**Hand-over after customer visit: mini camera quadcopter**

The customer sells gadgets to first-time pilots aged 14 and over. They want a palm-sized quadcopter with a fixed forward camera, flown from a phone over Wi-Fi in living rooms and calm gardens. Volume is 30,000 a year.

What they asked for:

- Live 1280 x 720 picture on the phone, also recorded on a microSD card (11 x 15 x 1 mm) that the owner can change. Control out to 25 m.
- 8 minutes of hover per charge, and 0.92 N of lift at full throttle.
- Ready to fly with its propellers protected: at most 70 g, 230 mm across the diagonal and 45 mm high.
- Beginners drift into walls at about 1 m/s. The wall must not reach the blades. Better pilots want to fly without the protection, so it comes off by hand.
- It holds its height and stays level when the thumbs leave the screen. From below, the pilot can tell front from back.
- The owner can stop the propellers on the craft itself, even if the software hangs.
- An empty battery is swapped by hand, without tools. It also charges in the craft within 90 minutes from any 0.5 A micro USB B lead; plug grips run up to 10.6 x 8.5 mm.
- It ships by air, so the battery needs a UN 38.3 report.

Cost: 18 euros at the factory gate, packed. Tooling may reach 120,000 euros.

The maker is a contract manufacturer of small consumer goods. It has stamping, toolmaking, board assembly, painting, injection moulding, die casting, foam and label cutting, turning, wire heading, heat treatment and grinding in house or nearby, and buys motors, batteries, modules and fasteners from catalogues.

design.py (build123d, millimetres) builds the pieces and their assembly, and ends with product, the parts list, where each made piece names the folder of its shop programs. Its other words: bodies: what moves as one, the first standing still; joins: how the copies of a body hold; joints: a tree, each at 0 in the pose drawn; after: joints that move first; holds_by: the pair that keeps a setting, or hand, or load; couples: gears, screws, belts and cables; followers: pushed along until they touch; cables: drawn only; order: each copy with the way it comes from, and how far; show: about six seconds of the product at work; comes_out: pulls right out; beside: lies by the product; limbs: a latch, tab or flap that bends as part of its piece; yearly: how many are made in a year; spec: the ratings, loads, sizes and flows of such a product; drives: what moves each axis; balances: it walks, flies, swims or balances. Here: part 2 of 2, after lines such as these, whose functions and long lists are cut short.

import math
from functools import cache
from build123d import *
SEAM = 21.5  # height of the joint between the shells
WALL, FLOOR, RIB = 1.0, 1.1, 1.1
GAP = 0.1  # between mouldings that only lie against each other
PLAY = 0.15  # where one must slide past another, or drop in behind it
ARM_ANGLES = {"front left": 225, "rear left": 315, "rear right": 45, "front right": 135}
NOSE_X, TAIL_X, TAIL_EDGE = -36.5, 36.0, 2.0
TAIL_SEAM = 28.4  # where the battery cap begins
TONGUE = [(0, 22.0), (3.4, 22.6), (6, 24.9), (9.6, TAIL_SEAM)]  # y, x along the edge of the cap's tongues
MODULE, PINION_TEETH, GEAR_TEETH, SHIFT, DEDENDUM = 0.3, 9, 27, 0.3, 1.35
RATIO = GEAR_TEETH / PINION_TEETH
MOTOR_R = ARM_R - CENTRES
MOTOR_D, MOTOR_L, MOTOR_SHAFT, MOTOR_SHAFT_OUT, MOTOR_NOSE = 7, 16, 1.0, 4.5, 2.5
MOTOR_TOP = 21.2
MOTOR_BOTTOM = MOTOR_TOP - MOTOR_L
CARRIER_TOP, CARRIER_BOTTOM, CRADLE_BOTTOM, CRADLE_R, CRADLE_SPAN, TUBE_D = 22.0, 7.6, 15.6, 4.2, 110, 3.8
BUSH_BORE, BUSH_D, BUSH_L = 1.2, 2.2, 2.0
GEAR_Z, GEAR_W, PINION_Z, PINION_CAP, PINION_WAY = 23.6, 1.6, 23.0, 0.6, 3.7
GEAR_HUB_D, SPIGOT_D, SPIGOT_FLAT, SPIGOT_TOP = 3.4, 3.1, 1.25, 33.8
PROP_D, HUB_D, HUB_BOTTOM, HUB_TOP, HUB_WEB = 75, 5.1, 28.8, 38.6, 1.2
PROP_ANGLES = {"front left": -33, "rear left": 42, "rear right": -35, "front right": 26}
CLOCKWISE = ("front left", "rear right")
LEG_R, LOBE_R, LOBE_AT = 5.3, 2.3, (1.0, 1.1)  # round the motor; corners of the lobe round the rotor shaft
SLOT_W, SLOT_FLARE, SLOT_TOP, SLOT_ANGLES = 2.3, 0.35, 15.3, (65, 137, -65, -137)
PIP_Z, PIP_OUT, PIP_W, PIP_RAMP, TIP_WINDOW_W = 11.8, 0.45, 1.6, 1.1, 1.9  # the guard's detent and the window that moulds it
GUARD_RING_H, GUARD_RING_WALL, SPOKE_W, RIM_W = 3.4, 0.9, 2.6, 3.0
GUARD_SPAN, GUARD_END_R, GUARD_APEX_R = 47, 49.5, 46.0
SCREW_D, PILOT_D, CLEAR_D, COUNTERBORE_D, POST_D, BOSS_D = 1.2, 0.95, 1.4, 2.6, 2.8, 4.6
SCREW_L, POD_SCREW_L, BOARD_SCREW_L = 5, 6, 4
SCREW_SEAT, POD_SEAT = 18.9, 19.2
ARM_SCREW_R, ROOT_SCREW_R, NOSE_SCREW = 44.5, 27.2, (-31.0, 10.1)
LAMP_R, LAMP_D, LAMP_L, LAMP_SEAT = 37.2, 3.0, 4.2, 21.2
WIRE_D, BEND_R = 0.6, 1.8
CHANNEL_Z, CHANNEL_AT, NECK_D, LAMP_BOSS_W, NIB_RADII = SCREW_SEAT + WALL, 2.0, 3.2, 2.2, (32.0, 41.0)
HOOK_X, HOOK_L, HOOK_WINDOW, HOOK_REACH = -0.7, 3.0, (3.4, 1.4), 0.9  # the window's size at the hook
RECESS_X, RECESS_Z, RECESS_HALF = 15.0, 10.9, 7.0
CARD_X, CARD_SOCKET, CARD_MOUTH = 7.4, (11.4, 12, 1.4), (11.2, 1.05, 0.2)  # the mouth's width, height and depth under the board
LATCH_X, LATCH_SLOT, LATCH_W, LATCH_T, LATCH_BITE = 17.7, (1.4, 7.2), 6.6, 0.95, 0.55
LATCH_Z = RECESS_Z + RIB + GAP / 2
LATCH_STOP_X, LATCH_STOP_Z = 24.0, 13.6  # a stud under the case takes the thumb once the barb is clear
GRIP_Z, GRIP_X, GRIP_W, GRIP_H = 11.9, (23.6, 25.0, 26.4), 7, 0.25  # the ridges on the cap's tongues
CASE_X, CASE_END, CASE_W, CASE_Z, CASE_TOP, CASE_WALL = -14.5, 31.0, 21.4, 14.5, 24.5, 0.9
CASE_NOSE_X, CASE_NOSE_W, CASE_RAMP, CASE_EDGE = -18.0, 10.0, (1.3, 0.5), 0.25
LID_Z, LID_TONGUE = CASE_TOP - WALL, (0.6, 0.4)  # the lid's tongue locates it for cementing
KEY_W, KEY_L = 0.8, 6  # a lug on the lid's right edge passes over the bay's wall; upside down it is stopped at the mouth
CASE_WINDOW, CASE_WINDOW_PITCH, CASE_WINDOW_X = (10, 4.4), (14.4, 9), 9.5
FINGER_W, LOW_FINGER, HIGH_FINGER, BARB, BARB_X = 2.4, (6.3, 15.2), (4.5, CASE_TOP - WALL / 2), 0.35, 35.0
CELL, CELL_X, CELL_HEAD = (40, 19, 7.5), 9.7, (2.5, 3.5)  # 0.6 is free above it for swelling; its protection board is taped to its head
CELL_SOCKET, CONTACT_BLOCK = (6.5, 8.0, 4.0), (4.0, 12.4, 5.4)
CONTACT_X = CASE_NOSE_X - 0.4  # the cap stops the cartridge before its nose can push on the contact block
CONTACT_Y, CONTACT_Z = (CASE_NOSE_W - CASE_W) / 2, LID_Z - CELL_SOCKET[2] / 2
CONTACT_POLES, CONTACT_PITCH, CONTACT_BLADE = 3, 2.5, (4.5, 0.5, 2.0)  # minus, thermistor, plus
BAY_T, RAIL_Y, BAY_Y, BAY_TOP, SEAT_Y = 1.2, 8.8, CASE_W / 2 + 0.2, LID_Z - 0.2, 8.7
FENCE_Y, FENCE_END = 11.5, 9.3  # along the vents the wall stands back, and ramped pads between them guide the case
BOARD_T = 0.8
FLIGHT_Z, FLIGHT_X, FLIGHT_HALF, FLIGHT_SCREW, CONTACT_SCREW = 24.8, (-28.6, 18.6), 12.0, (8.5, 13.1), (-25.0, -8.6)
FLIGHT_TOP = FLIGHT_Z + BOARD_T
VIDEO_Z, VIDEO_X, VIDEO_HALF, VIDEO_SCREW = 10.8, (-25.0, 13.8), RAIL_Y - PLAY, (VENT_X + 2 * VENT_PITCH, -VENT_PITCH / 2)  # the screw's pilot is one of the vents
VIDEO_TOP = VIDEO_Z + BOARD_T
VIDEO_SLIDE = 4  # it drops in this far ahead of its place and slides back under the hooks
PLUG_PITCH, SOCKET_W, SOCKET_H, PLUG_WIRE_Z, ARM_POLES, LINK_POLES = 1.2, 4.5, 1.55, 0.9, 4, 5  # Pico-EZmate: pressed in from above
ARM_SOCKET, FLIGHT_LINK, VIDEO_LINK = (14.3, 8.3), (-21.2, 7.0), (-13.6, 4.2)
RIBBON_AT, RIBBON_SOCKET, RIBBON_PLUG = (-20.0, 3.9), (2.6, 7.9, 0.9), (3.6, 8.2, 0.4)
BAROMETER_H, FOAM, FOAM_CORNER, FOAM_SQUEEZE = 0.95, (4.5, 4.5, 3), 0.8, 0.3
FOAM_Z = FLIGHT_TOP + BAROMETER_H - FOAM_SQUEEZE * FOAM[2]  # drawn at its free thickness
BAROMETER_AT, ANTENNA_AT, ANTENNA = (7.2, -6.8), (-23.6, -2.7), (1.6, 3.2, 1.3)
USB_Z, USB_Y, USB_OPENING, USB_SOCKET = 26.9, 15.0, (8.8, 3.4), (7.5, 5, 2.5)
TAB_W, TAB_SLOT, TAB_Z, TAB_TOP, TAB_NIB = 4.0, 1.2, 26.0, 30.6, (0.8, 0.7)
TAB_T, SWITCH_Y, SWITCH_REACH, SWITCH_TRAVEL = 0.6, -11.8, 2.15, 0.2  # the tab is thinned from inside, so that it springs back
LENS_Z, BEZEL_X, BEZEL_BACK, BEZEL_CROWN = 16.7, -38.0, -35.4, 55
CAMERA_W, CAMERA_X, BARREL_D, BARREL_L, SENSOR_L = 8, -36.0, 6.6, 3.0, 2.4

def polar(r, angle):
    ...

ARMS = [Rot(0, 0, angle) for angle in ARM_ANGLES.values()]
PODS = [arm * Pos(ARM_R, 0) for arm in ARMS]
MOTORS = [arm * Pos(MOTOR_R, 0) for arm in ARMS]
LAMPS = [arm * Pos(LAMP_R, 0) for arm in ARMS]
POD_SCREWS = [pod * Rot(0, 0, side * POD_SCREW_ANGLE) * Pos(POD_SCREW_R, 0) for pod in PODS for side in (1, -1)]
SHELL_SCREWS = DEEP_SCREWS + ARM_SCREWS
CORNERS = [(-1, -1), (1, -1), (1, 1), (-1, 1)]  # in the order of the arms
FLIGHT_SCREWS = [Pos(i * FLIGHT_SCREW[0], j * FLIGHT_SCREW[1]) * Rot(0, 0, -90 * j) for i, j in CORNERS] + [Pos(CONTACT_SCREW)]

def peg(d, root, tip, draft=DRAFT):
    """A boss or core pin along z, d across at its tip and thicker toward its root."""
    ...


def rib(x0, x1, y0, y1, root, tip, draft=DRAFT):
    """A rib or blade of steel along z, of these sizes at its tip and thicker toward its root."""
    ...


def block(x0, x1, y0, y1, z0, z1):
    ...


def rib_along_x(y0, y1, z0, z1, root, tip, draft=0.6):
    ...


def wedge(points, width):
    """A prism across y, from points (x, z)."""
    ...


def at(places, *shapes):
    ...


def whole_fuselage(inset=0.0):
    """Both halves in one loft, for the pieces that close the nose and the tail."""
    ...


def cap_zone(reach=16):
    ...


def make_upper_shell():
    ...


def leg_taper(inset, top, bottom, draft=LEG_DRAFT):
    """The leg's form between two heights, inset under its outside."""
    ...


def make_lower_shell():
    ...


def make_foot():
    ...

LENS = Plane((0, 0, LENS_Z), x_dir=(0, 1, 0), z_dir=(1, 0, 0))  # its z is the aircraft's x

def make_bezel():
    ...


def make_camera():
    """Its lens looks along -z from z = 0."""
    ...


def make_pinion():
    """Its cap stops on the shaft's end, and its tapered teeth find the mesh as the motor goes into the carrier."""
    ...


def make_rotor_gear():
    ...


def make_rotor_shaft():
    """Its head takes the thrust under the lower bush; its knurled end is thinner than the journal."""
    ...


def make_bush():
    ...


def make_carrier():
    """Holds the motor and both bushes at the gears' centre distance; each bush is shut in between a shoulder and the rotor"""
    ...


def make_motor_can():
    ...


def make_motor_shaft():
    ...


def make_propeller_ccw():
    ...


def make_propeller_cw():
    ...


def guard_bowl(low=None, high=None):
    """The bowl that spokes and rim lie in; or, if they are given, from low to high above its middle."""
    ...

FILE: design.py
def guard_plan(spoke, rim):
    end = Vector(polar(GUARD_END_R - RIM_W * rim, GUARD_SPAN)) + Vector(polar(SPOKE_W * (0.5 - spoke), GUARD_SPAN + 90))
    with BuildSketch() as plan:
        with BuildLine():
            ThreePointArc(end, (GUARD_APEX_R - RIM_W * rim, 0), (end.X, -end.Y))
            Polyline(end, (SPOKE_W * (spoke - 0.5) / math.sin(math.radians(GUARD_SPAN)), 0), (end.X, -end.Y))
        make_face()
        fillet(plan.vertices(), 3.5 - 2 * rim)
    return plan.face()


def make_guard():
    """Its ring goes up the leg and over the pip. It is a spring, which bends away from a knock."""
    top = PIP_Z + GUARD_RING_H
    with BuildPart() as guard:
        extrude(guard_plan(0, 0) - guard_plan(1, 1), 35, dir=(0, 0, 1))
        add(guard_bowl(), mode=Mode.INTERSECT)
        fillet([e for e in guard.edges() if math.hypot(*list(e @ 1 - e @ 0)[:2]) > 0.1], 0.5)
        add(leg_taper(-GUARD_RING_WALL, top, PIP_Z))
        add(leg_taper(0, top + 1, PIP_Z - 1), mode=Mode.SUBTRACT)
    return guard.part


# ---------------------------------------------------------------- battery cartridge

FINGERS = [(side * y, z, way) for (y, z), way in ((LOW_FINGER, 1), (HIGH_FINGER, -1)) for side in (1, -1)]  # y, z, way of the barb
FINGER_ROOM = WALL / 2 + BARB + PLAY
CASE_FLOOR = CASE_Z + CASE_WALL


def case_plan(inset=0.0):
    """Nose and shoulder are tapered at their outer corners, to find the bay."""
    half, nose = CASE_W / 2 - inset, CASE_NOSE_W - CASE_W / 2 - inset
    x0, x1, x2 = CASE_NOSE_X + inset, CASE_X + inset, CASE_END - inset
    length, rise = CASE_RAMP
    left, right = ([(x0, -half)], [(x1, half)]) if inset else ([(x0, rise - half), (x0 + length, -half)], [(x1 + length, half), (x1, half - rise)])
    with BuildSketch() as plan:
        Polygon(*left, (x2, -half), (x2, half), *right, (x1, nose), (x0, nose), align=None)
        fillet(plan.vertices(), 0.3 if inset else 0.5)
    return plan.face()


def case_ramps():
    """What nose and shoulder lose at the bottom."""
    (length, rise), side = CASE_RAMP, CASE_NOSE_W - CASE_W / 2
    ramp = wedge([(-length, CASE_Z + 2 * rise), (2 * length, CASE_Z - rise), (-length, CASE_Z - rise)], CASE_W)
    return [Pos(CASE_NOSE_X, side - CASE_W / 2) * ramp, Pos(CASE_X, side + 0.6 + CASE_W / 2) * ramp]


def snap_finger(y, z, way):
    """Reaches into a window of the cap and hooks behind its ledge; the upper and lower pairs grip against each other."""
    half, tip = WALL / 2, TAIL_X - GAP
    outline = [(CASE_END - 0.5, -half), (tip, -half), (tip, half - 0.1), (BARB_X + 0.25, half + BARB), (BARB_X, half + BARB), (BARB_X, half), (CASE_END - 0.5, half)]
    with BuildPart() as finger:
        with BuildSketch(Plane.XZ.offset(-y)):
            Polygon(*[(x, z + way * up) for x, up in outline[::way]], align=None)
        extrude(amount=FINGER_W / 2, both=True)
    return finger.part


@cache
def case_outside():
    with BuildPart() as case:
        extrude(Pos(0, 0, LID_Z) * case_plan(), LID_Z - CASE_Z, dir=(0, 0, -1), taper=0.5)
        chamfer(case.edges().group_by(Axis.Z)[0], CASE_EDGE)
        add(case_ramps(), mode=Mode.SUBTRACT)
        add(whole_fuselage(WALL + GAP), mode=Mode.INTERSECT)  # its rear corners follow the cap
        add(Pos(LATCH_STOP_X, 0) * peg(1.6, CASE_Z, LATCH_STOP_Z, 3))
        add([snap_finger(*finger) for finger in FINGERS[:2]])
    return case.part


def case_room():
    neck = CELL_SOCKET[1] / 2 - 0.45
    with BuildPart() as room:
        extrude(Pos(0, 0, LID_Z) * case_plan(CASE_WALL), LID_Z - CASE_FLOOR, dir=(0, 0, -1), taper=0.5)
        chamfer(room.edges().group_by(Axis.Z)[0], 0.2)
        with BuildSketch(Plane.XY.offset(CASE_Z - GAP)):
            with Locations((CASE_WINDOW_X, 0)), GridLocations(*CASE_WINDOW_PITCH, 2, 2):
                RectangleRounded(*CASE_WINDOW, 0.8)
        extrude(amount=CASE_WALL + 2 * GAP)
        add(rib(CASE_NOSE_X - 0.5, CASE_NOSE_X + 1.5, CONTACT_Y - neck, CONTACT_Y + neck, LID_Z, LID_Z - CELL_SOCKET[2]))  # takes the socket's neck
    return room.part


def make_battery_case():
    with BuildPart() as case:
        add(case_outside())
        add(case_room(), mode=Mode.SUBTRACT)
    return case.part


def make_battery_lid():
    """It lies on top of the case"""
    (width, height), socket_end = LID_TONGUE, CASE_NOSE_X + CELL_SOCKET[0] + GAP / 2
    with BuildPart() as lid:
        extrude(Pos(0, 0, LID_Z) * (case_plan(CASE_WALL + GAP / 2) - case_plan(CASE_WALL + GAP / 2 + width)), height, dir=(0, 0, -1))
        add(block(CASE_NOSE_X, socket_end + 0.3, -CASE_W / 2, CASE_NOSE_W - CASE_W / 2 + 0.5, CASE_Z, LID_Z), mode=Mode.SUBTRACT)
        extrude(Pos(0, 0, LID_Z) * case_plan(), WALL, dir=(0, 0, 1))
        chamfer(lid.edges().group_by(Axis.Z)[-1], CASE_EDGE)
        add(block(CASE_X + 2, CASE_X + 2 + KEY_L, CASE_W / 2 - 0.5, CASE_W / 2 + KEY_W, LID_Z, CASE_TOP))
        half = CELL_SOCKET[1] / 2 - 0.8  # a partition takes the socket's thrust and keeps it from the pouch
        add(rib(socket_end, socket_end + WALL, CONTACT_Y - half, CONTACT_Y + half, LID_Z, LID_Z - CELL_SOCKET[2] - 0.3, 0.5))
        add([snap_finger(*finger) for finger in FINGERS[2:]])
    return lid.part


def grip_ridge(x, z, side):
    r = 0.45
    with BuildPart() as ridge:
        with Locations((x, 0, z + side * (GRIP_H - r))):
            Cylinder(r, GRIP_W, rotation=(90, 0, 0))
        fillet(ridge.edges().filter_by(GeomType.CIRCLE), 0.35)
    return ridge.part


@cache
def cap_outside():
    slot_l, skin = LATCH_SLOT[0], whole_fuselage()
    front, back, low = LATCH_X - slot_l / 2 + GAP / 2, LATCH_X + slot_l / 2 - PLAY, LATCH_Z - GAP / 2 - LATCH_BITE
    crowns = [max(point.Z for point, _ in skin.find_intersection_points(Axis((x, 0, SEAM), (0, 0, 1)))) for x in GRIP_X]
    with BuildPart() as cap:
        add(skin)
        add(rib_along_x(-20, 20, GRIP_Z, 40, RECESS_X, TAIL_X), mode=Mode.INTERSECT)
        fillet(cap.edges().group_by(Axis.X)[-1], TAIL_EDGE)
        add(cap_zone(), mode=Mode.INTERSECT)
        add([grip_ridge(x, z, 1) for x, z in zip(GRIP_X, crowns)] + [grip_ridge(x, GRIP_Z - GAP, -1) for x in GRIP_X])
        with BuildSketch(Plane.XZ):  # the latch blade; its barb has a lead-in, and holds until a thumb lifts the tongue
            root, top = TONGUE[2][1], LATCH_Z + LATCH_T + 0.3
            Polygon((front, top), (front, LATCH_Z), (back - 0.35, low), (back - 0.1, low), (back, LATCH_Z), (root, LATCH_Z), (root, top), align=None)
        extrude(amount=LATCH_W / 2 + GAP, both=True)
        for y, z, _ in FINGERS:
            add(block(BARB_X - GAP, TAIL_X + 1, y - FINGER_W / 2 - 0.2, y + FINGER_W / 2 + 0.2, z - FINGER_ROOM, z + FINGER_ROOM), mode=Mode.SUBTRACT)
    return cap.part


@cache
def cap_room():
    with BuildPart() as room:
        add(whole_fuselage(WALL))
        add(rib_along_x(-20, 20, GRIP_Z + RIB, 40, RECESS_X, TAIL_X - RIB), mode=Mode.INTERSECT)
        fillet(room.edges().group_by(Axis.X)[-1], TAIL_EDGE - RIB)
        add(rib_along_x(-LATCH_W / 2, LATCH_W / 2, 0, LATCH_Z + LATCH_T, TAIL_X, LATCH_X - 1), mode=Mode.SUBTRACT)  # the latch blade runs on as a rib
        case = rib_along_x(-CASE_W, CASE_W, CASE_Z - 0.02, CASE_TOP + 0.02, TAIL_SEAM, CASE_END)
        seats = [rib_along_x(y - RIB / 2, y + RIB / 2, z0, z1, TAIL_X, CASE_END - 1.6) - case for y, z0, z1 in ((0, CASE_Z + 2, 40), (-SEAT_Y, 0, CASE_Z + 2), (SEAT_Y, 0, CASE_Z + 2))]
        add(seats, mode=Mode.SUBTRACT)  # they take the case, and leave the floor free to bend with the latch
        for y, z, way in FINGERS:
            add(block(BARB_X - GAP - WALL, TAIL_X, y - FINGER_W / 2 - WALL, y + FINGER_W / 2 + WALL, z - FINGER_ROOM - WALL, z + FINGER_ROOM + WALL), mode=Mode.SUBTRACT)
            add(block(BARB_X - 2, BARB_X + 0.2, y - FINGER_W / 2 - GAP / 2, y + FINGER_W / 2 + GAP / 2, z - way * (FINGER_ROOM - 0.02), z + way * WALL / 2))
    return room.part


def make_battery_cap():
    with BuildPart() as cap:
        add(cap_outside())
        add(cap_room(), mode=Mode.SUBTRACT)
    return cap.part


def make_cell():
    with BuildPart() as cell:
        Box(*CELL, align=(Align.CENTER, Align.CENTER, Align.MIN))
        fillet(cell.edges().filter_by(Axis.X), 1.5)
        with Locations((-CELL[0] / 2, 0)):
            Box(CELL_HEAD[0], CELL[1] - 3, CELL_HEAD[1], align=(Align.MAX, Align.CENTER, Align.MIN))
    return cell.part


def make_cell_socket():
    """Its face lies at x = 0, flush in the case's nose. Each way has a funnel, and a sprung contact that floats with the blade."""
    (length, width, height), (blade_l, blade_t, blade_h) = CELL_SOCKET, CONTACT_BLADE
    ways = [Pos(0, (k - (CONTACT_POLES - 1) / 2) * CONTACT_PITCH) for k in range(CONTACT_POLES)]
    with BuildPart() as funnel:
        for x, across, high in ((0, CONTACT_PITCH - 0.6, height - 0.6), (1.2, blade_t + 0.02, blade_h + 0.6), (blade_l, blade_t + 0.02, blade_h + 0.6)):
            with BuildSketch(Plane.YZ.offset(x)):
                Rectangle(across, high)
        loft(ruled=True)
    with BuildPart() as socket:
        Box(length, width - 1, height, align=(Align.MIN, Align.CENTER, Align.CENTER))
        add(block(CASE_WALL + GAP / 2, length, -width / 2, width / 2, -height / 2, height / 2))
        chamfer(socket.edges().filter_by(Axis.Z).group_by(Axis.X)[1].filter_by(lambda e: abs(e.center().Y) > width / 2 - GAP), 0.15)
        add(at(ways, funnel.part), mode=Mode.SUBTRACT)
    return socket.part


def make_contact_block():
    """Hangs under the flight board on three tails and two anchor legs, between cheeks of the lower shell; its blades point to the tail."""
    with BuildPart() as contacts:
        Box(*CONTACT_BLOCK, align=(Align.MAX, Align.CENTER, Align.MAX))
        chamfer(contacts.edges().group_by(Axis.Z)[0], 0.3)
        with Locations((0, 0, CONTACT_Z - FLIGHT_Z)), GridLocations(1, CONTACT_PITCH, 1, CONTACT_POLES):
            Box(*CONTACT_BLADE, align=(Align.MIN, Align.CENTER, Align.CENTER))
        chamfer(contacts.edges().group_by(Axis.X)[-1], 0.2)
    return contacts.part


# ---------------------------------------------------------------- boards and what is soldered to them

def flight_outline():
    """It is wider at the screws and the USB socket, and leaves room at the right of its front for the link cable."""
    (front, rear), half, wide, ear = FLIGHT_X, FLIGHT_HALF, FLIGHT_SCREW[1] + 1.7, FLIGHT_SCREW[0] + 1.7
    link_x, link_y, key, usb = FLIGHT_LINK[0] - 3.2, FLIGHT_LINK[1] - 4, SWITCH_Y - 1.6, USB_Y - 0.6
    return [(front, 2.7 - half), (front + 1.3, 1.3 - half), (front + 5, -half), (-ear - 0.8, -half), (-ear, -wide), (3.4 - ear, -wide), (4.4 - ear, key),
            (ear - 4.4, key), (ear - 3.4, -wide), (ear, -wide), (ear + 0.8, -half), (rear, -half), (rear, half), (ear + 0.8, half), (ear, wide), (ear - 3.2, wide),
            (ear - 3.6, usb), (3.6 - ear, usb), (3.2 - ear, wide), (-ear, wide), (-ear - 0.8, half), (link_x + 0.8, half), (link_x, half - 0.8), (link_x, link_y + 1), (link_x - 1, link_y), (front, link_y)]


def video_outline():
    """Behind the hooks it is narrower, so that it drops in between them; at the left of its front it clears the contact block's cheek."""
    (front, rear), step, waist = VIDEO_X, HOOK_X + HOOK_L / 2, VIDEO_HALF - HOOK_REACH
    notch_x, notch_y = CONTACT_X - CONTACT_BLOCK[0] + VIDEO_SLIDE + 0.3, CONTACT_Y + 0.4
    tail = [(step - 0.3, -VIDEO_HALF), (step + 0.6, -waist), (rear - 1, -waist), (rear, 1 - waist)]
    return [(front, notch_y), (notch_x - 0.8, notch_y), (notch_x, notch_y - 0.8), (notch_x, -VIDEO_HALF), *tail, *((x, -y) for x, y in tail[::-1]), (front + 1, VIDEO_HALF), (front, VIDEO_HALF - 1)]


def bare_board(outline, screws):
    with BuildPart() as board:
        with BuildSketch():
            Polygon(*outline, align=None)
            with Locations(*screws):
                Circle(CLEAR_D / 2, mode=Mode.SUBTRACT)
        extrude(amount=BOARD_T)
    return board.part


def make_flight_board():
    return bare_board(flight_outline(), FLIGHT_SCREWS)


def make_video_board():
    return bare_board(video_outline(), [VIDEO_SCREW])


def plug_body(poles, grip):
    span = (poles - 1) * PLUG_PITCH
    with BuildPart() as plug:
        with BuildSketch(Plane.XY.offset(0.3)):
            Rectangle(span + 1.9 + grip, SOCKET_W - 1.0 + grip)
            with Locations((span / 2 + 0.9, 1)):  # the key
                Rectangle(0.8, 0.8)
        extrude(amount=SOCKET_H - 0.3)
    return plug.part


def make_socket(poles):
    """Open to the top; the leads leave toward -y."""
    span = (poles - 1) * PLUG_PITCH
    with BuildPart() as socket:
        Box(span + 3, SOCKET_W, SOCKET_H, align=(Align.CENTER, Align.CENTER, Align.MIN))
        add(plug_body(poles, 0), mode=Mode.SUBTRACT)
        with Locations((0, 0, PLUG_WIRE_Z - WIRE_D / 2)):
            Box(span + WIRE_D + GAP, SOCKET_W, SOCKET_H, align=(Align.CENTER, Align.MAX, Align.MIN), mode=Mode.SUBTRACT)
    return socket.part


def make_plug(poles):
    with BuildPart() as plug:
        add(plug_body(poles, 0.04))
        chamfer(plug.edges().group_by(Axis.Z)[0], 0.15)
    return plug.part


def make_usb_socket():
    """Micro USB B: the mouth, 6.9 x 1.85, lies at y = 0 and looks along +y."""
    with BuildPart() as socket:
        for w, z0, z1, depth, mode in ((USB_SOCKET[0] / 2, 0, USB_SOCKET[2], USB_SOCKET[1], Mode.ADD), (3.45, 0.3, 2.15, 3.8, Mode.SUBTRACT)):
            with BuildSketch(Plane.XZ):
                Polygon((w - 0.8, z0), (w, z0 + 0.9), (w, z1), (-w, z1), (-w, z0 + 0.9), (0.8 - w, z0), align=None)
            extrude(amount=depth, mode=mode)
        add(block(-2.5, 2.5, -4, -0.9, 1.3, 1.9))
    return socket.part


def make_switch_body():
    with BuildPart() as body:
        Box(3.5, 2.9, 1.35, align=(Align.CENTER, Align.CENTER, Align.MIN))
        add(block(-0.88, 0.88, -1.5, -0.5 + SWITCH_TRAVEL, 0.22, 1.18), mode=Mode.SUBTRACT)
    return body.part


def make_switch_plunger():
    with BuildPart() as plunger:
        with Locations((0, -0.5, 0.7)):
            Box(1.7, SWITCH_REACH - 0.5, 0.9, align=(Align.CENTER, Align.MAX, Align.CENTER))
    return plunger.part


def make_card_socket():
    """For a microSD card, 11 x 1, which goes in from +x."""
    (width, height, drop), mouth = CARD_MOUTH, CARD_SOCKET[0] / 2
    with BuildPart() as socket:
        Box(*CARD_SOCKET, align=(Align.CENTER, Align.CENTER, Align.MAX))
        add(block(1 - mouth, mouth, -width / 2, width / 2, -drop - height, -drop), mode=Mode.SUBTRACT)
        chamfer(socket.faces().sort_by(Axis.X)[-1].inner_wires()[0].edges(), 0.12)
        with Locations((3, 0, -drop)), GridLocations(1, 1.1, 1, 8):
            Box(4, 0.5, 0.3)
    return socket.part


def ribbon_tongue(grip):
    length, width, height = RIBBON_SOCKET
    return block(-length / 2 + 0.5 - grip, length / 2 - 0.5 + grip, -width / 2 + 0.9 - grip, width / 2 - 0.9 + grip, 0.2, height)


def make_ribbon_socket():
    """Board to board, 24 ways at 0.4; open to the top."""
    with BuildPart() as socket:
        Box(*RIBBON_SOCKET, align=(Align.CENTER, Align.CENTER, Align.MIN))
        add(ribbon_tongue(0), mode=Mode.SUBTRACT)
    return socket.part


def make_ribbon_plug():
    """Under the stiffened end of the camera's ribbon."""
    with BuildPart() as plug:
        add(ribbon_tongue(0.02))
        chamfer(plug.edges().group_by(Axis.Z)[0], 0.15)
        with Locations((0, 0, RIBBON_SOCKET[2])):
            Box(*RIBBON_PLUG, align=(Align.CENTER, Align.CENTER, Align.MIN))
    return plug.part


def make_antenna():
    with BuildPart() as antenna:
        Box(*ANTENNA, align=(Align.CENTER, Align.CENTER, Align.MIN))
    return antenna.part


def make_barometer():
    with BuildPart() as barometer:
        Box(2, 2.5, BAROMETER_H, align=(Align.CENTER, Align.CENTER, Align.MIN))
    return barometer.part


def make_barometer_foam():
    with BuildPart() as foam:
        with BuildSketch():
            RectangleRounded(*FOAM[:2], FOAM_CORNER)
        extrude(amount=FOAM[2])
    return foam.part


def make_lamp():
    """Its flange lies on z = 0, the lens looks down and the leads are cut short."""
    with BuildPart() as lamp:
        Cylinder(LAMP_D / 2, LAMP_L, align=(Align.CENTER, Align.CENTER, Align.MAX))
        fillet(lamp.edges().group_by(Axis.Z)[0], LAMP_D / 2 - 0.05)
        Cylinder(1.9, 1, align=(Align.CENTER, Align.CENTER, Align.MIN))
        with GridLocations(1, 2.54, 1, 2):
            Box(0.5, 0.5, 2.7, align=(Align.CENTER, Align.CENTER, Align.MIN))
    return lamp.part


def make_screw(length):
    with BuildPart() as screw:
        with BuildSketch(Plane.XZ) as outline:
            Polygon((0, -length), (0.1, -length), (SCREW_D / 2, 0.95 - length), (SCREW_D / 2, 0), (1.15, 0), (1.15, 1), (0, 1), align=None)
            fillet(outline.vertices().group_by(Axis.Y)[-1].sort_by(Axis.X)[-1], 0.5)
        revolve(axis=Axis.Z)
        with Locations((0, 0, 1)), PolarLocations(0, 2, 0, 180):
            Box(1.3, 0.3, 1.1, mode=Mode.SUBTRACT)
    return screw.part


# ---------------------------------------------------------------- places

OVER = Rot(180, 0, 0)
NAMES = list(ARM_ANGLES)
ROTORS = [Pos(pod.position) * Rot(0, 0, PROP_ANGLES[name]) for name, pod in zip(NAMES, PODS)]
PINIONS = [motor * Rot(0, 0, 180 / PINION_TEETH - RATIO * (PROP_ANGLES[name] - ARM_ANGLES[name] - 180)) for name, motor in zip(NAMES, MOTORS)]
ARM_SOCKETS = [Pos(i * ARM_SOCKET[0], j * ARM_SOCKET[1], FLIGHT_TOP) * Rot(0, 0, 90 + 90 * j) for i, j in CORNERS]
LINK_SOCKETS = [Pos(*FLIGHT_LINK, FLIGHT_TOP) * Rot(0, 0, -90), Pos(*VIDEO_LINK, VIDEO_TOP) * Rot(0, 0, -90)]
SWITCH = Pos(0, SWITCH_Y, FLIGHT_TOP)
PILE_AT, PILE_TILT, PILE_FAN = (0, 52), 19.25, 1.5


def guard_pile(guard):
    first = Rot(0, 0, 90) * OVER * Rot(0, PILE_TILT, 0)
    pile = [Pos(*PILE_AT, -(first * guard).bounding_box().min.Z) * first]
    edge = Pos(LOBE_AT[0] + LOBE_R + GUARD_RING_WALL - 0.2, 0, PIP_Z)
    for _ in range(3):
        pile.append(pile[-1] * edge * Rot(0, -PILE_FAN, 0) * edge.inverse() * Pos(0, 0, -GUARD_RING_H))
    return pile


if __name__ == "__main__":
    foot, carrier, bush, shaft, gear, pinion = make_foot(), make_carrier(), make_bush(), make_rotor_shaft(), make_rotor_gear(), make_pinion()
    can, motor_shaft, lamp, guard = make_motor_can(), make_motor_shaft(), make_lamp(), make_guard()
    arm_socket, arm_plug, link_socket, link_plug = make_socket(ARM_POLES), make_plug(ARM_POLES), make_socket(LINK_POLES), make_plug(LINK_POLES)
    clockwise, anticlockwise = make_propeller_cw(), make_propeller_ccw()
    screw, pod_screw, board_screw = make_screw(SCREW_L), make_screw(POD_SCREW_L), make_screw(BOARD_SCREW_L)
    assembly = Compound(children=[
        Location() * make_lower_shell(),  # Lower shell-1
        Location() * make_upper_shell(),  # Upper shell-1
        Location() * make_bezel(),  # Bezel-1
        LENS.offset(CAMERA_X).location * make_camera(),  # Camera-1
        *[place * foot for place in MOTORS],  # Foot
        *[place * carrier for place in PODS],  # Motor carrier
        *[place * Pos(0, 0, CARRIER_BOTTOM) * bush for place in PODS],  # Bush
        *[place * Pos(0, 0, CARRIER_TOP - BUSH_L) * bush for place in PODS],  # Bush
        *[place * Pos(0, 0, MOTOR_TOP) * can for place in MOTORS],  # Motor can
        *[place * Pos(0, 0, MOTOR_TOP) * motor_shaft for place in MOTORS],  # Motor shaft
        *[place * pinion for place in PINIONS],  # Pinion
        *[place * shaft for place in ROTORS],  # Rotor shaft
        *[place * gear for place in ROTORS],  # Rotor gear
        *[place * clockwise for place in ROTORS[::2]],  # Clockwise propeller
        *[place * anticlockwise for place in ROTORS[1::2]],  # Anticlockwise propeller
        *[place * Pos(0, 0, SPIGOT_TOP + HUB_WEB) * screw for place in ROTORS],  # Propeller screw
        *[place * Pos(0, 0, LAMP_SEAT) * lamp for place in LAMPS[::3]],  # Red lamp
        *[place * Pos(0, 0, LAMP_SEAT) * lamp for place in LAMPS[1:3]],  # Green lamp
        *[place * Pos(0, 0, SCREW_SEAT) * OVER * screw for place in SHELL_SCREWS],  # Shell screw
        *[place * Pos(0, 0, POD_SEAT) * OVER * pod_screw for place in POD_SCREWS],  # Pod screw
        Pos(0, 0, FLIGHT_Z) * make_flight_board(),  # Flight board-1
        *[place * Pos(0, 0, FLIGHT_TOP) * board_screw for place in FLIGHT_SCREWS],  # Flight board screw
        Pos(0, USB_Y, FLIGHT_TOP) * make_usb_socket(),  # USB socket-1
        SWITCH * make_switch_body(),  # Power switch-1
        SWITCH * make_switch_plunger(),  # Switch plunger-1
        Pos(*BAROMETER_AT, FLIGHT_TOP) * make_barometer(),  # Barometer-1
        Pos(*BAROMETER_AT, FOAM_Z) * make_barometer_foam(),  # Barometer foam-1
        Pos(CONTACT_X, CONTACT_Y, FLIGHT_Z) * make_contact_block(),  # Contact block-1
        Pos(0, 0, VIDEO_Z) * make_video_board(),  # Video board-1
        Pos(*VIDEO_SCREW, VIDEO_TOP) * board_screw,  # Video board screw-1
        Pos(CARD_X, 0, VIDEO_Z) * make_card_socket(),  # Card socket-1

        Pos(*RIBBON_AT, VIDEO_TOP) * make_ribbon_socket(),  # Ribbon socket-1
        Pos(*RIBBON_AT, VIDEO_TOP) * make_ribbon_plug(),  # Ribbon plug-1
        Pos(*ANTENNA_AT, VIDEO_TOP) * make_antenna(),  # Antenna-1
        *[place * arm_socket for place in ARM_SOCKETS],  # Arm socket
        *[place * arm_plug for place in ARM_SOCKETS],  # Arm plug
        *[place * link_socket for place in LINK_SOCKETS],  # Link socket
        *[place * link_plug for place in LINK_SOCKETS],  # Link plug
        Location() * make_battery_case(),  # Battery case-1
        Location() * make_battery_lid(),  # Battery lid-1
        Location() * make_battery_cap(),  # Battery cap-1
        Pos(CELL_X, 0, CASE_FLOOR) * make_cell(),  # Cell-1
        Pos(CASE_NOSE_X, CONTACT_Y, CONTACT_Z) * make_cell_socket(),  # Cell socket-1
        *[place * guard for place in guard_pile(guard)],  # Guard
    ])


# ---------------------------------------------------------------- the product

UP, DOWN, AFT, AHEAD = [0, 0, 1], [0, 0, -1], [1, 0, 0], [-1, 0, 0]
PROPELLERS = ["Clockwise propeller-1", "Anticlockwise propeller-1", "Clockwise propeller-2", "Anticlockwise propeller-2"]
LAMP_COPIES = ["Red lamp-1", "Green lamp-1", "Green lamp-2", "Red lamp-2"]
ARM_NUMBERS = list(enumerate(NAMES, 1))
BATTERY_TRAVEL, LATCH_BEND = 48, 5
# At 3.7 V each rotor hovers at 9,300 rpm, 1.1 mN m and 0.63 A, and tops out at 11,700 rpm, 1.7 mN m and 0.95 A: 1.6 times the weight in all.
FULL_THRUST = 0.23  # N
TAB_ROOT, TAB_BEND = [0, -12.2, TAB_TOP - TAB_SLOT / 2], 5
MOTOR = "coreless motor 7 x 16, shaft 1, 3.7 V, 46000 rpm, leads 0.6 x 70"
SWITCH_UNIT = "side-push tactile switch 3.5 x 2.9, surface mount, 2.5 N"


def copies(piece, count):
    return [f"{piece}-{k}" for k in range(1, count + 1)]


def arm_wire(k, finish, pole, start):
    """From start, given as (radius, to the left, z) with headings, past the root boss, up outside the bay's wall and into that pole of the arm's plug."""
    arm, socket, side = ARMS[k], ARM_SOCKETS[k], 1 if pole > 2 else -1
    low = channel_z(pole)
    weave = [((NIB_RADII[0], side * (CHANNEL_AT - WIRE_D / 2 - 0.02), low), AHEAD), ((ROOT_SCREW_R, side * (BOSS_D + WIRE_D + 0.3) / 2, low), AHEAD)]
    across, face, out = (pole - (ARM_POLES + 1) / 2) * PLUG_PITCH, 0.5 - SOCKET_W / 2, ARM_SOCKET[1] - FENCE_Y - BAY_T - WIRE_D
    plug = [((across, out, PLUG_WIRE_Z - BEND_R), UP), ((across, out + BEND_R, PLUG_WIRE_Z), [0, 1, 0]), ((across, face, PLUG_WIRE_Z), [0, 1, 0])]
    way = [Axis(point, heading).located(place) for place, points in ((arm, start + weave), (socket, plug)) for point, heading in points]
    return {"d": WIRE_D, "finish": finish, "through": [["frame", list(step.position), list(step.direction)] for step in way]}


def channel_z(pole):
    """Two leads lie in each channel, one on the other."""
    return CHANNEL_Z + WIRE_D / 2 + 0.02 + (WIRE_D + 0.02) * (pole in (2, 3))


def motor_lead(k, finish, pole):
    """Out of the brush cap, round the can's rim, up behind an inboard slot and into the left channel."""
    slot, z = Pos(MOTOR_R, 0) * Rot(0, 0, SLOT_ANGLES[1]), channel_z(pole)
    beside = lambda r, height: tuple((slot * Pos(r, (WIRE_D + 0.06) * (pole - 3.5), height)).position)
    rise, cap, away = MOTOR_D / 2 + WIRE_D / 2 + GAP, MOTOR_BOTTOM + 0.55, Vector(-1, -0.2, 0).normalized()
    return arm_wire(k, finish, pole, [
        (beside(rise - 2 * BEND_R, cap), DOWN), (beside(rise - BEND_R, cap - BEND_R), (*polar(1, SLOT_ANGLES[1]), 0)), (beside(rise, cap), UP),
        (beside(rise, z - BEND_R), UP), (Vector(beside(rise, z)) + away * BEND_R, away), ((ARM_SCREW_R, CHANNEL_AT, z), AHEAD),
        ((NIB_RADII[1], CHANNEL_AT - WIRE_D / 2 - 0.02, z), AHEAD), ((LAMP_R, CHANNEL_AT, z), AHEAD)])


def lamp_lead(k, finish, pole):
    """From a leg of the lamp down into the right channel."""
    return arm_wire(k, finish, pole, [((LAMP_R - 0.25, 1.27 * (2 * pole - 3), LAMP_SEAT + 2.2), (-1, -0.5 * (pole - 1), -0.45))])


def link_wire(finish, pole):
    """From the video board up round the flight board's front edge."""
    across, face = (pole - (LINK_POLES + 1) / 2) * PLUG_PITCH, SOCKET_W / 2 - 0.5
    (x0, y0), (x1, y1), low, high = VIDEO_LINK, FLIGHT_LINK, VIDEO_TOP + PLUG_WIRE_Z, FLIGHT_TOP + PLUG_WIRE_Z
    turn = x1 - SOCKET_W / 2 - 0.2
    way = [(x0 - face, y0, low, AHEAD), (x0 - face - 2.2, y0, low + 2.2, UP), (turn - BEND_R, y1, high - BEND_R, UP), (turn, y1, high, AFT), (x1 - face, y1, high, AFT)]
    return {"d": WIRE_D, "finish": finish, "through": [["frame", [x, y - across, z], heading] for x, y, z, heading in way]}


def cell_lead(finish, side, d):
    """From the protection board up to the socket's tag."""
    y, x, bend = CONTACT_Y + side * CONTACT_PITCH, CELL_X - CELL[0] / 2 - CELL_HEAD[0], 3.6
    top = LID_Z - CELL_SOCKET[2]
    return {"d": d, "finish": finish, "through": [["battery", [x, y, top - bend], AHEAD], ["battery", [x - bend, y, top], UP]]}


def drive_steps(k):
    """The motor's maker presses the pinion on, with the shaft backed, before the brush cap goes in."""
    return [{"put": [f"Motor carrier-{k}"]},
            {"put": [f"Bush-{k}"], "from": DOWN, "travel": 5}, {"put": [f"Bush-{k + 4}"], "from": UP, "travel": 5},
            {"put": [f"Rotor shaft-{k}"], "from": DOWN, "travel": 24}, {"put": [f"Rotor gear-{k}"], "from": UP, "travel": 10},
            {"group": f"motor {k}", "steps": [{"put": [f"Motor can-{k}", f"Motor shaft-{k}"]}, {"put": [f"Pinion-{k}"], "from": UP, "travel": 6}]},
            {"put": [f"@motor {k}"], "from": DOWN, "travel": 22}]


def moulded(folder, material, finish):
    return {"folder": folder, "material": material, "finish": finish}


def bought(name, material, finish, grams):
    return {"bought": name, "material": material, "finish": finish, "grams": grams}


product = {
    "name": "Mini FPV camera quadcopter",
    "yearly": 30000,
    "pieces": {
        "Lower shell": moulded("lower_shell", "ABS", "white plastic"),
        "Upper shell": moulded("upper_shell", "ABS", "white plastic"),
        "Bezel": moulded("bezel", "ABS", "black plastic"),
        "Foot": moulded("foot", "TPE", "black rubber"),
        "Motor carrier": moulded("motor_carrier", "PA6", "white plastic"),
        "Pinion": moulded("pinion", "PA6", "white plastic"),
        "Rotor gear": moulded("rotor_gear", "acetal (POM)", "white plastic"),
        "Clockwise propeller": moulded("propeller_cw", "PP", "#cddce8 plastic"),
        "Anticlockwise propeller": moulded("propeller_ccw", "PP", "#cddce8 plastic"),
        "Guard": moulded("guard", "PA6", "white plastic"),
        "Battery case": moulded("battery_case", "ABS", "black plastic"),
        "Battery lid": moulded("battery_lid", "ABS", "black plastic"),
        "Battery cap": moulded("battery_cap", "ABS", "white plastic"),
        "Rotor shaft": {"folder": "rotor_shaft", "material": "stainless steel 420", "finish": "steel"},
        "Barometer foam": {"folder": "barometer_foam", "material": "foam", "finish": "black foam"},
        "Flight board": {"folder": "flight_board", "material": "FR4", "finish": "green"},
        "Video board": {"folder": "video_board", "material": "FR4", "finish": "green"},
        "Motor can": bought(MOTOR, "steel, nickel plated", "nickel", 2.5),
        "Motor shaft": bought(MOTOR, "stainless steel", "steel", 0.15),
        "Bush": bought("sintered bronze bush 1.2 x 2.2 x 2, oil filled", "sintered bronze", "bronze", 0.035),
        "Camera": bought("camera module 8 x 8, 1280 x 720, JPEG output, with 24-way ribbon", "plastic, glass", "#202024 plastic", 0.5),
        "Cell": bought("lithium polymer pouch cell 751940, 3.7 V, 520 mAh, 10 C, 20 C peak, with 10 A protection board and thermistor", "foil pouch, lithium polymer", "silver foil", 12.5),
        "Cell socket": bought("battery blade socket, 3 poles at 2.5, 10 A", "nylon, phosphor bronze", "black plastic", 0.3),
        "Contact block": bought("battery blade header, right angle, with anchor legs, 3 poles at 2.5, 10 A", "nylon, brass", "black plastic", 0.5),
        "Arm socket": bought("board socket, Pico-EZmate, 4 poles at 1.2, 2 A, keyed", "nylon, phosphor bronze", "black plastic", 0.05),
        "Arm plug": bought("crimp plug, Pico-EZmate, 4 poles at 1.2, 2 A, keyed", "nylon, phosphor bronze", "white plastic", 0.04),
        "Link socket": bought("board socket, Pico-EZmate, 5 poles at 1.2, 2 A, keyed", "nylon, phosphor bronze", "black plastic", 0.06),
        "Link plug": bought("crimp plug, Pico-EZmate, 5 poles at 1.2, 2 A, keyed", "nylon, phosphor bronze", "white plastic", 0.05),
        "USB socket": bought("micro USB B receptacle, surface mount, 5 V 1.8 A", "stainless steel", "steel", 0.2),
        "Power switch": bought(SWITCH_UNIT, "nylon, stainless steel", "steel", 0.03),
        "Switch plunger": bought(SWITCH_UNIT, "nylon", "black plastic", 0.003),
        "Barometer": bought("barometer BMP280, 3 V", "steel, silicon", "steel", 0.01),
        "Card socket": bought("microSD socket, push-pull, 1.4 high", "nylon, stainless steel", "dark grey plastic", 0.25),
        "Ribbon socket": bought("board-to-board socket, 24 ways at 0.4", "nylon, phosphor bronze", "black plastic", 0.03),
        "Ribbon plug": bought("board-to-board plug, 24 ways at 0.4, on the camera's ribbon", "nylon, phosphor bronze", "orange plastic", 0.03),
        "Antenna": bought("chip antenna 2.4 GHz, 3.2 x 1.6", "ceramic", "white plastic", 0.02),
        "Red lamp": bought("LED 3 mm, red, 2 V 20 mA, leads cut short", "epoxy", "#e0302a plastic", 0.07),
        "Green lamp": bought("LED 3 mm, green, 2.1 V 20 mA, leads cut short", "epoxy", "#20a860 plastic", 0.07),
        "Shell screw": {"bought": f"TAPPING {SCREW_D}x{SCREW_L}"},
        "Pod screw": {"bought": f"TAPPING {SCREW_D}x{POD_SCREW_L}"},
        "Propeller screw": {"bought": f"TAPPING {SCREW_D}x{SCREW_L}"},  # the spigot's flat carries the torque, so one hand of thread serves both ways
        "Flight board screw": {"bought": f"TAPPING {SCREW_D}x{BOARD_SCREW_L}"},
        "Video board screw": {"bought": f"TAPPING {SCREW_D}x{BOARD_SCREW_L}"},
    },
    "bodies": {
        "frame": ["Lower shell-1"],
        **{f"{name} rotor": [f"Rotor shaft-{k}", f"Rotor gear-{k}", PROPELLERS[k - 1], f"Propeller screw-{k}"] for k, name in ARM_NUMBERS},
        **{f"{name} motor": [f"Motor shaft-{k}", f"Pinion-{k}"] for k, name in ARM_NUMBERS},
        "plunger": ["Switch plunger-1"],
        "battery": ["Battery case-1", "Battery lid-1", "Battery cap-1", "Cell-1", "Cell socket-1"],
    },
    "joins": [
        *([f"{piece}-{k + more}", f"{holder}-{k}", "press"] for k, _ in ARM_NUMBERS for piece, more, holder in (
            ("Bush", 0, "Motor carrier"), ("Bush", 4, "Motor carrier"), ("Motor can", 0, "Motor carrier"), ("Motor shaft", 0, "Pinion"), ("Rotor shaft", 0, "Rotor gear"))),
        *([foot, "Lower shell-1", "snap"] for foot in copies("Foot", 4)),
        *([lamp, "Lower shell-1", "glue"] for lamp in LAMP_COPIES),
        ["Camera-1", "Bezel-1", "glue"],
        *([part, "Flight board-1", "solder"] for part in [*copies("Arm socket", 4), "Link socket-1", "USB socket-1", "Power switch-1", "Barometer-1", "Contact block-1"]),
        *([part, "Video board-1", "solder"] for part in ["Link socket-2", "Card socket-1", "Ribbon socket-1", "Antenna-1"]),
        *([plug, plug.replace("plug", "socket"), "press"] for plug in [*copies("Arm plug", 4), *copies("Link plug", 2), "Ribbon plug-1"]),  # friction locks, which pull apart by hand
        ["Barometer foam-1", "Upper shell-1", "glue"],  # self-adhesive on that face only: the sensor's port stays open
        ["Cell-1", "Battery case-1", "glue"],  # thin foam tape on one face, which isn't drawn
        ["Cell socket-1", "Battery case-1", "glue"],
        ["Battery lid-1", "Battery case-1", "glue"], ["Battery cap-1", "Battery case-1", "snap"], ["Battery cap-1", "Battery lid-1", "snap"],
        *([f"Guard-{k + 1}", f"Guard-{k}", "rests"] for k in (1, 2, 3)),
    ],
    "joints": [
        *({"name": name, "type": "hinge", "on": "frame", "moves": f"{name} rotor", "at": [*list(PODS[k - 1].position)[:2], GEAR_Z], "axis": DOWN if name in CLOCKWISE else UP} for k, name in ARM_NUMBERS),
        *({"name": f"{name} pinion", "type": "hinge", "on": "frame", "moves": f"{name} motor", "at": [*list(MOTORS[k - 1].position)[:2], GEAR_Z], "axis": DOWN if name in CLOCKWISE else UP} for k, name in ARM_NUMBERS),
        {"name": "battery", "type": "slide", "on": "frame", "moves": "battery", "at": [CELL_X, 0, (CASE_Z + CASE_TOP) / 2], "axis": AFT, "range": [0, BATTERY_TRAVEL], "comes_out": True, "after": {"latch": LATCH_BEND}, "holds_by": ["Battery cap-1", "Lower shell-1"]},
        {"name": "switch", "type": "slide", "on": "frame", "moves": "plunger", "at": [0, SWITCH_Y, FLIGHT_TOP + 0.7], "axis": [0, 1, 0], "range": [0, SWITCH_TRAVEL]},
    ],
    "couples": [{"follows": f"{name} pinion", "drive": name, "ratio": -RATIO, "between": [f"Pinion-{k}", f"Rotor gear-{k}"]} for k, name in ARM_NUMBERS],
    "limbs": [
        {"name": "latch", "of": "Battery cap-1", "box": [[RECESS_X, -TONGUE[3][0], RECESS_Z - 1], [TAIL_SEAM, TONGUE[3][0], LATCH_Z + LATCH_T + 0.3]], "at": [TAIL_SEAM, 0, LATCH_Z], "axis": [0, 1, 0], "range": [0, LATCH_BEND]},
        {"name": "power tab", "of": "Upper shell-1", "box": [[-TAB_W / 2 - GAP, -18, TAB_Z - (TAB_SLOT + TAB_NIB[1]) / 2], [TAB_W / 2 + GAP, -10, TAB_ROOT[2]]], "at": TAB_ROOT, "axis": AFT, "range": [0, TAB_BEND]},
    ],
    "followers": [{"joint": "switch", "between": ["Switch plunger-1", "power tab"], "toward": -1}],
    # Rated at the motor's 1.1 A, peak at the 2 A to which the controller holds it by its shunt; speed with the propeller on.
    "drives": [{"joint": name, "by": [f"Motor can-{k}", f"Motor shaft-{k}"], "rated": 0.002, "peak": 0.0038, "speed": 70000} for k, name in ARM_NUMBERS],
    "balances": True,
    "beside": copies("Guard", 4),
    # Rails:  VBAT 3.7 V, from the cell through its socket, the contact block and a 10 A fuse: on/off latch (7 uA), main switch, 3 V regulator and charger.
    #         VSW 3.7 V, 3.1 A in hover, 4.4 A at full throttle and 8.6 A at the motors' peak, through the main switch: motors, lamps, link cable.
    #         +3V0, 20 mA, from the flight board's regulator, which the latch enables: controller, gyro, barometer.
    #         BOOST 3.66 V or more, 0.4 A, from the video board's step-up converter, which holds it however far the motors pull the cell down.
    #         +3V3, 0.4 A, by a regulator from BOOST; from it +2V8 and +1V2: processor, card and camera.
    #         VBUS 5 V, 0.45 A, from the USB socket: the charger, which reads the cell's thermistor on the middle blade, and its lamp beside the socket.
    # Each motor: a 5.7 A low-side transistor with a flyback diode and a 20 milliohm shunt. The controller reads it in every pulse, holds it to 2 A,
    #             and stops all four when one stays there for 0.3 s. Each lamp (8 mA): a resistor. One plug takes an arm's motor and lamp; all four are wired alike.
    # Gyro and barometer: on the flight board's I2C. Camera: its ribbon. Commands from the phone: antenna, video board, the link's serial pair.
    # Stop: the power switch toggles a latch chip, which opens the main switch and cuts the drives whatever the controller does.
    #       A USB lead holds it open. A gate resistor makes it close slowly, so that the inrush leaves the latch its supply. There are no brakes and no encoders.
    "cables": [
        # Each motor turns against its rotor: the clockwise rotors take anticlockwise motors (white on plus, black), the others clockwise ones (red on plus, blue).
        *(motor_lead(k, f"{colour} plastic", pole) for k, name in enumerate(NAMES) for colour, pole in zip(("white", "black") if name in CLOCKWISE else ("red", "blue"), (4, 3))),
        *(lamp_lead(k, f"{colour} plastic", pole) for k in range(4) for colour, pole in (("red", 2), ("black", 1))),
        *(link_wire(f"{colour} plastic", pole) for pole, colour in enumerate(("red", "black", "yellow", "white", "black"), 1)),
        cell_lead("red plastic", 1, 1.2), cell_lead("white plastic", 0, WIRE_D), cell_lead("black plastic", -1, 1.2),
        {"d": 0.2, "finish": "orange plastic", "through": [
            ["frame", [CAMERA_X + BARREL_L + SENSOR_L, 0, LENS_Z + 1], AFT], ["frame", [CAMERA_X + 8, 0, LENS_Z + 3.5], UP], ["frame", [CAMERA_X + 10.5, RIBBON_AT[1], LENS_Z], DOWN],
            ["frame", [RIBBON_AT[0] - RIBBON_PLUG[0] / 2, RIBBON_AT[1], VIDEO_TOP + RIBBON_SOCKET[2] + 0.1], AFT]]},
    ],
    "order": [
        {"put": ["Lower shell-1"]},
        {"put": copies("Foot", 4), "from": DOWN, "travel": 5},
        {"put": LAMP_COPIES, "from": UP, "travel": 10},
        *({"group": f"{name} drive", "steps": drive_steps(k)} for k, name in ARM_NUMBERS),
        *({"put": [f"@{name} drive"], "from": UP, "travel": 22} for name in NAMES),
        {"group": "video unit", "steps": [
            {"put": ["Video board-1"]}, {"put": ["Card socket-1"], "from": DOWN, "travel": 5},
            {"put": ["Link socket-2", "Ribbon socket-1", "Antenna-1"], "from": UP, "travel": 8}]},
        {"put": ["@video unit"], "path": [[0, 0, 0.02], [-VIDEO_SLIDE, 0, 0], [0, 0, 20]]},
        {"put": ["Video board screw-1"], "from": UP, "travel": 20},
        {"group": "nose", "steps": [{"put": ["Bezel-1"]}, {"put": ["Camera-1"], "from": AFT, "travel": 10}]},
        {"put": ["@nose"], "from": UP, "travel": 20},
        {"put": ["Ribbon plug-1", "Link plug-2"], "from": UP, "travel": 15},
        {"group": "flight unit", "steps": [
            {"put": ["Flight board-1"]}, {"put": [*copies("Arm socket", 4), "Link socket-1", "USB socket-1", "Barometer-1"], "from": UP, "travel": 5},
            {"put": ["Power switch-1", "Switch plunger-1"], "from": UP, "travel": 5}, {"put": ["Contact block-1"], "from": DOWN, "travel": 8}]},
        {"put": ["@flight unit"], "from": UP, "travel": 15},
        {"put": copies("Flight board screw", len(FLIGHT_SCREWS)), "from": UP, "travel": 12},
        {"put": [*copies("Arm plug", 4), "Link plug-1"], "from": UP, "travel": 5},
        {"group": "canopy", "steps": [{"put": ["Upper shell-1"]}, {"put": ["Barometer foam-1"], "from": DOWN, "travel": 12}]},
        {"put": ["@canopy"], "from": UP, "travel": 25},
        {"put": copies("Shell screw", len(SHELL_SCREWS)) + copies("Pod screw", len(POD_SCREWS)), "from": DOWN, "travel": 25},
        {"put": PROPELLERS, "from": UP, "travel": 12},
        {"put": copies("Propeller screw", 4), "from": UP, "travel": 10},
        {"group": "cartridge", "steps": [
            {"put": ["Battery case-1"]}, {"put": ["Cell-1", "Cell socket-1"], "from": UP, "travel": 12},
            {"put": ["Battery lid-1"], "from": UP, "travel": 6}, {"put": ["Battery cap-1"], "from": AFT, "travel": 22}]},
        {"put": ["@cartridge"], "from": AFT, "travel": BATTERY_TRAVEL + 8},
        *({"put": [guard], "path": [[0, 0, 6], [0, 70, 0]]} for guard in copies("Guard", 4)),
    ],
    "show": [
        {"move": {"power tab": TAB_BEND}, "seconds": 0.3},
        {"move": {"power tab": 0}, "seconds": 0.2},
        {"light": True, "seconds": 0.5},
        {"move": {name: 720 for name in NAMES}, "seconds": 2},
        {"move": {name: 3600 for name in NAMES}, "seconds": 3, "steady": True},
    ],
    "spec": {"grams": 58, "volts": 3.7, "watts": 11, "run_hours": 8 / 60,
             "loads": [{"on": propeller, "newtons": FULL_THRUST, "way": UP, "at": [*list(pod.position)[:2], SPIGOT_TOP]} for propeller, pod in zip(PROPELLERS, PODS)]},
}
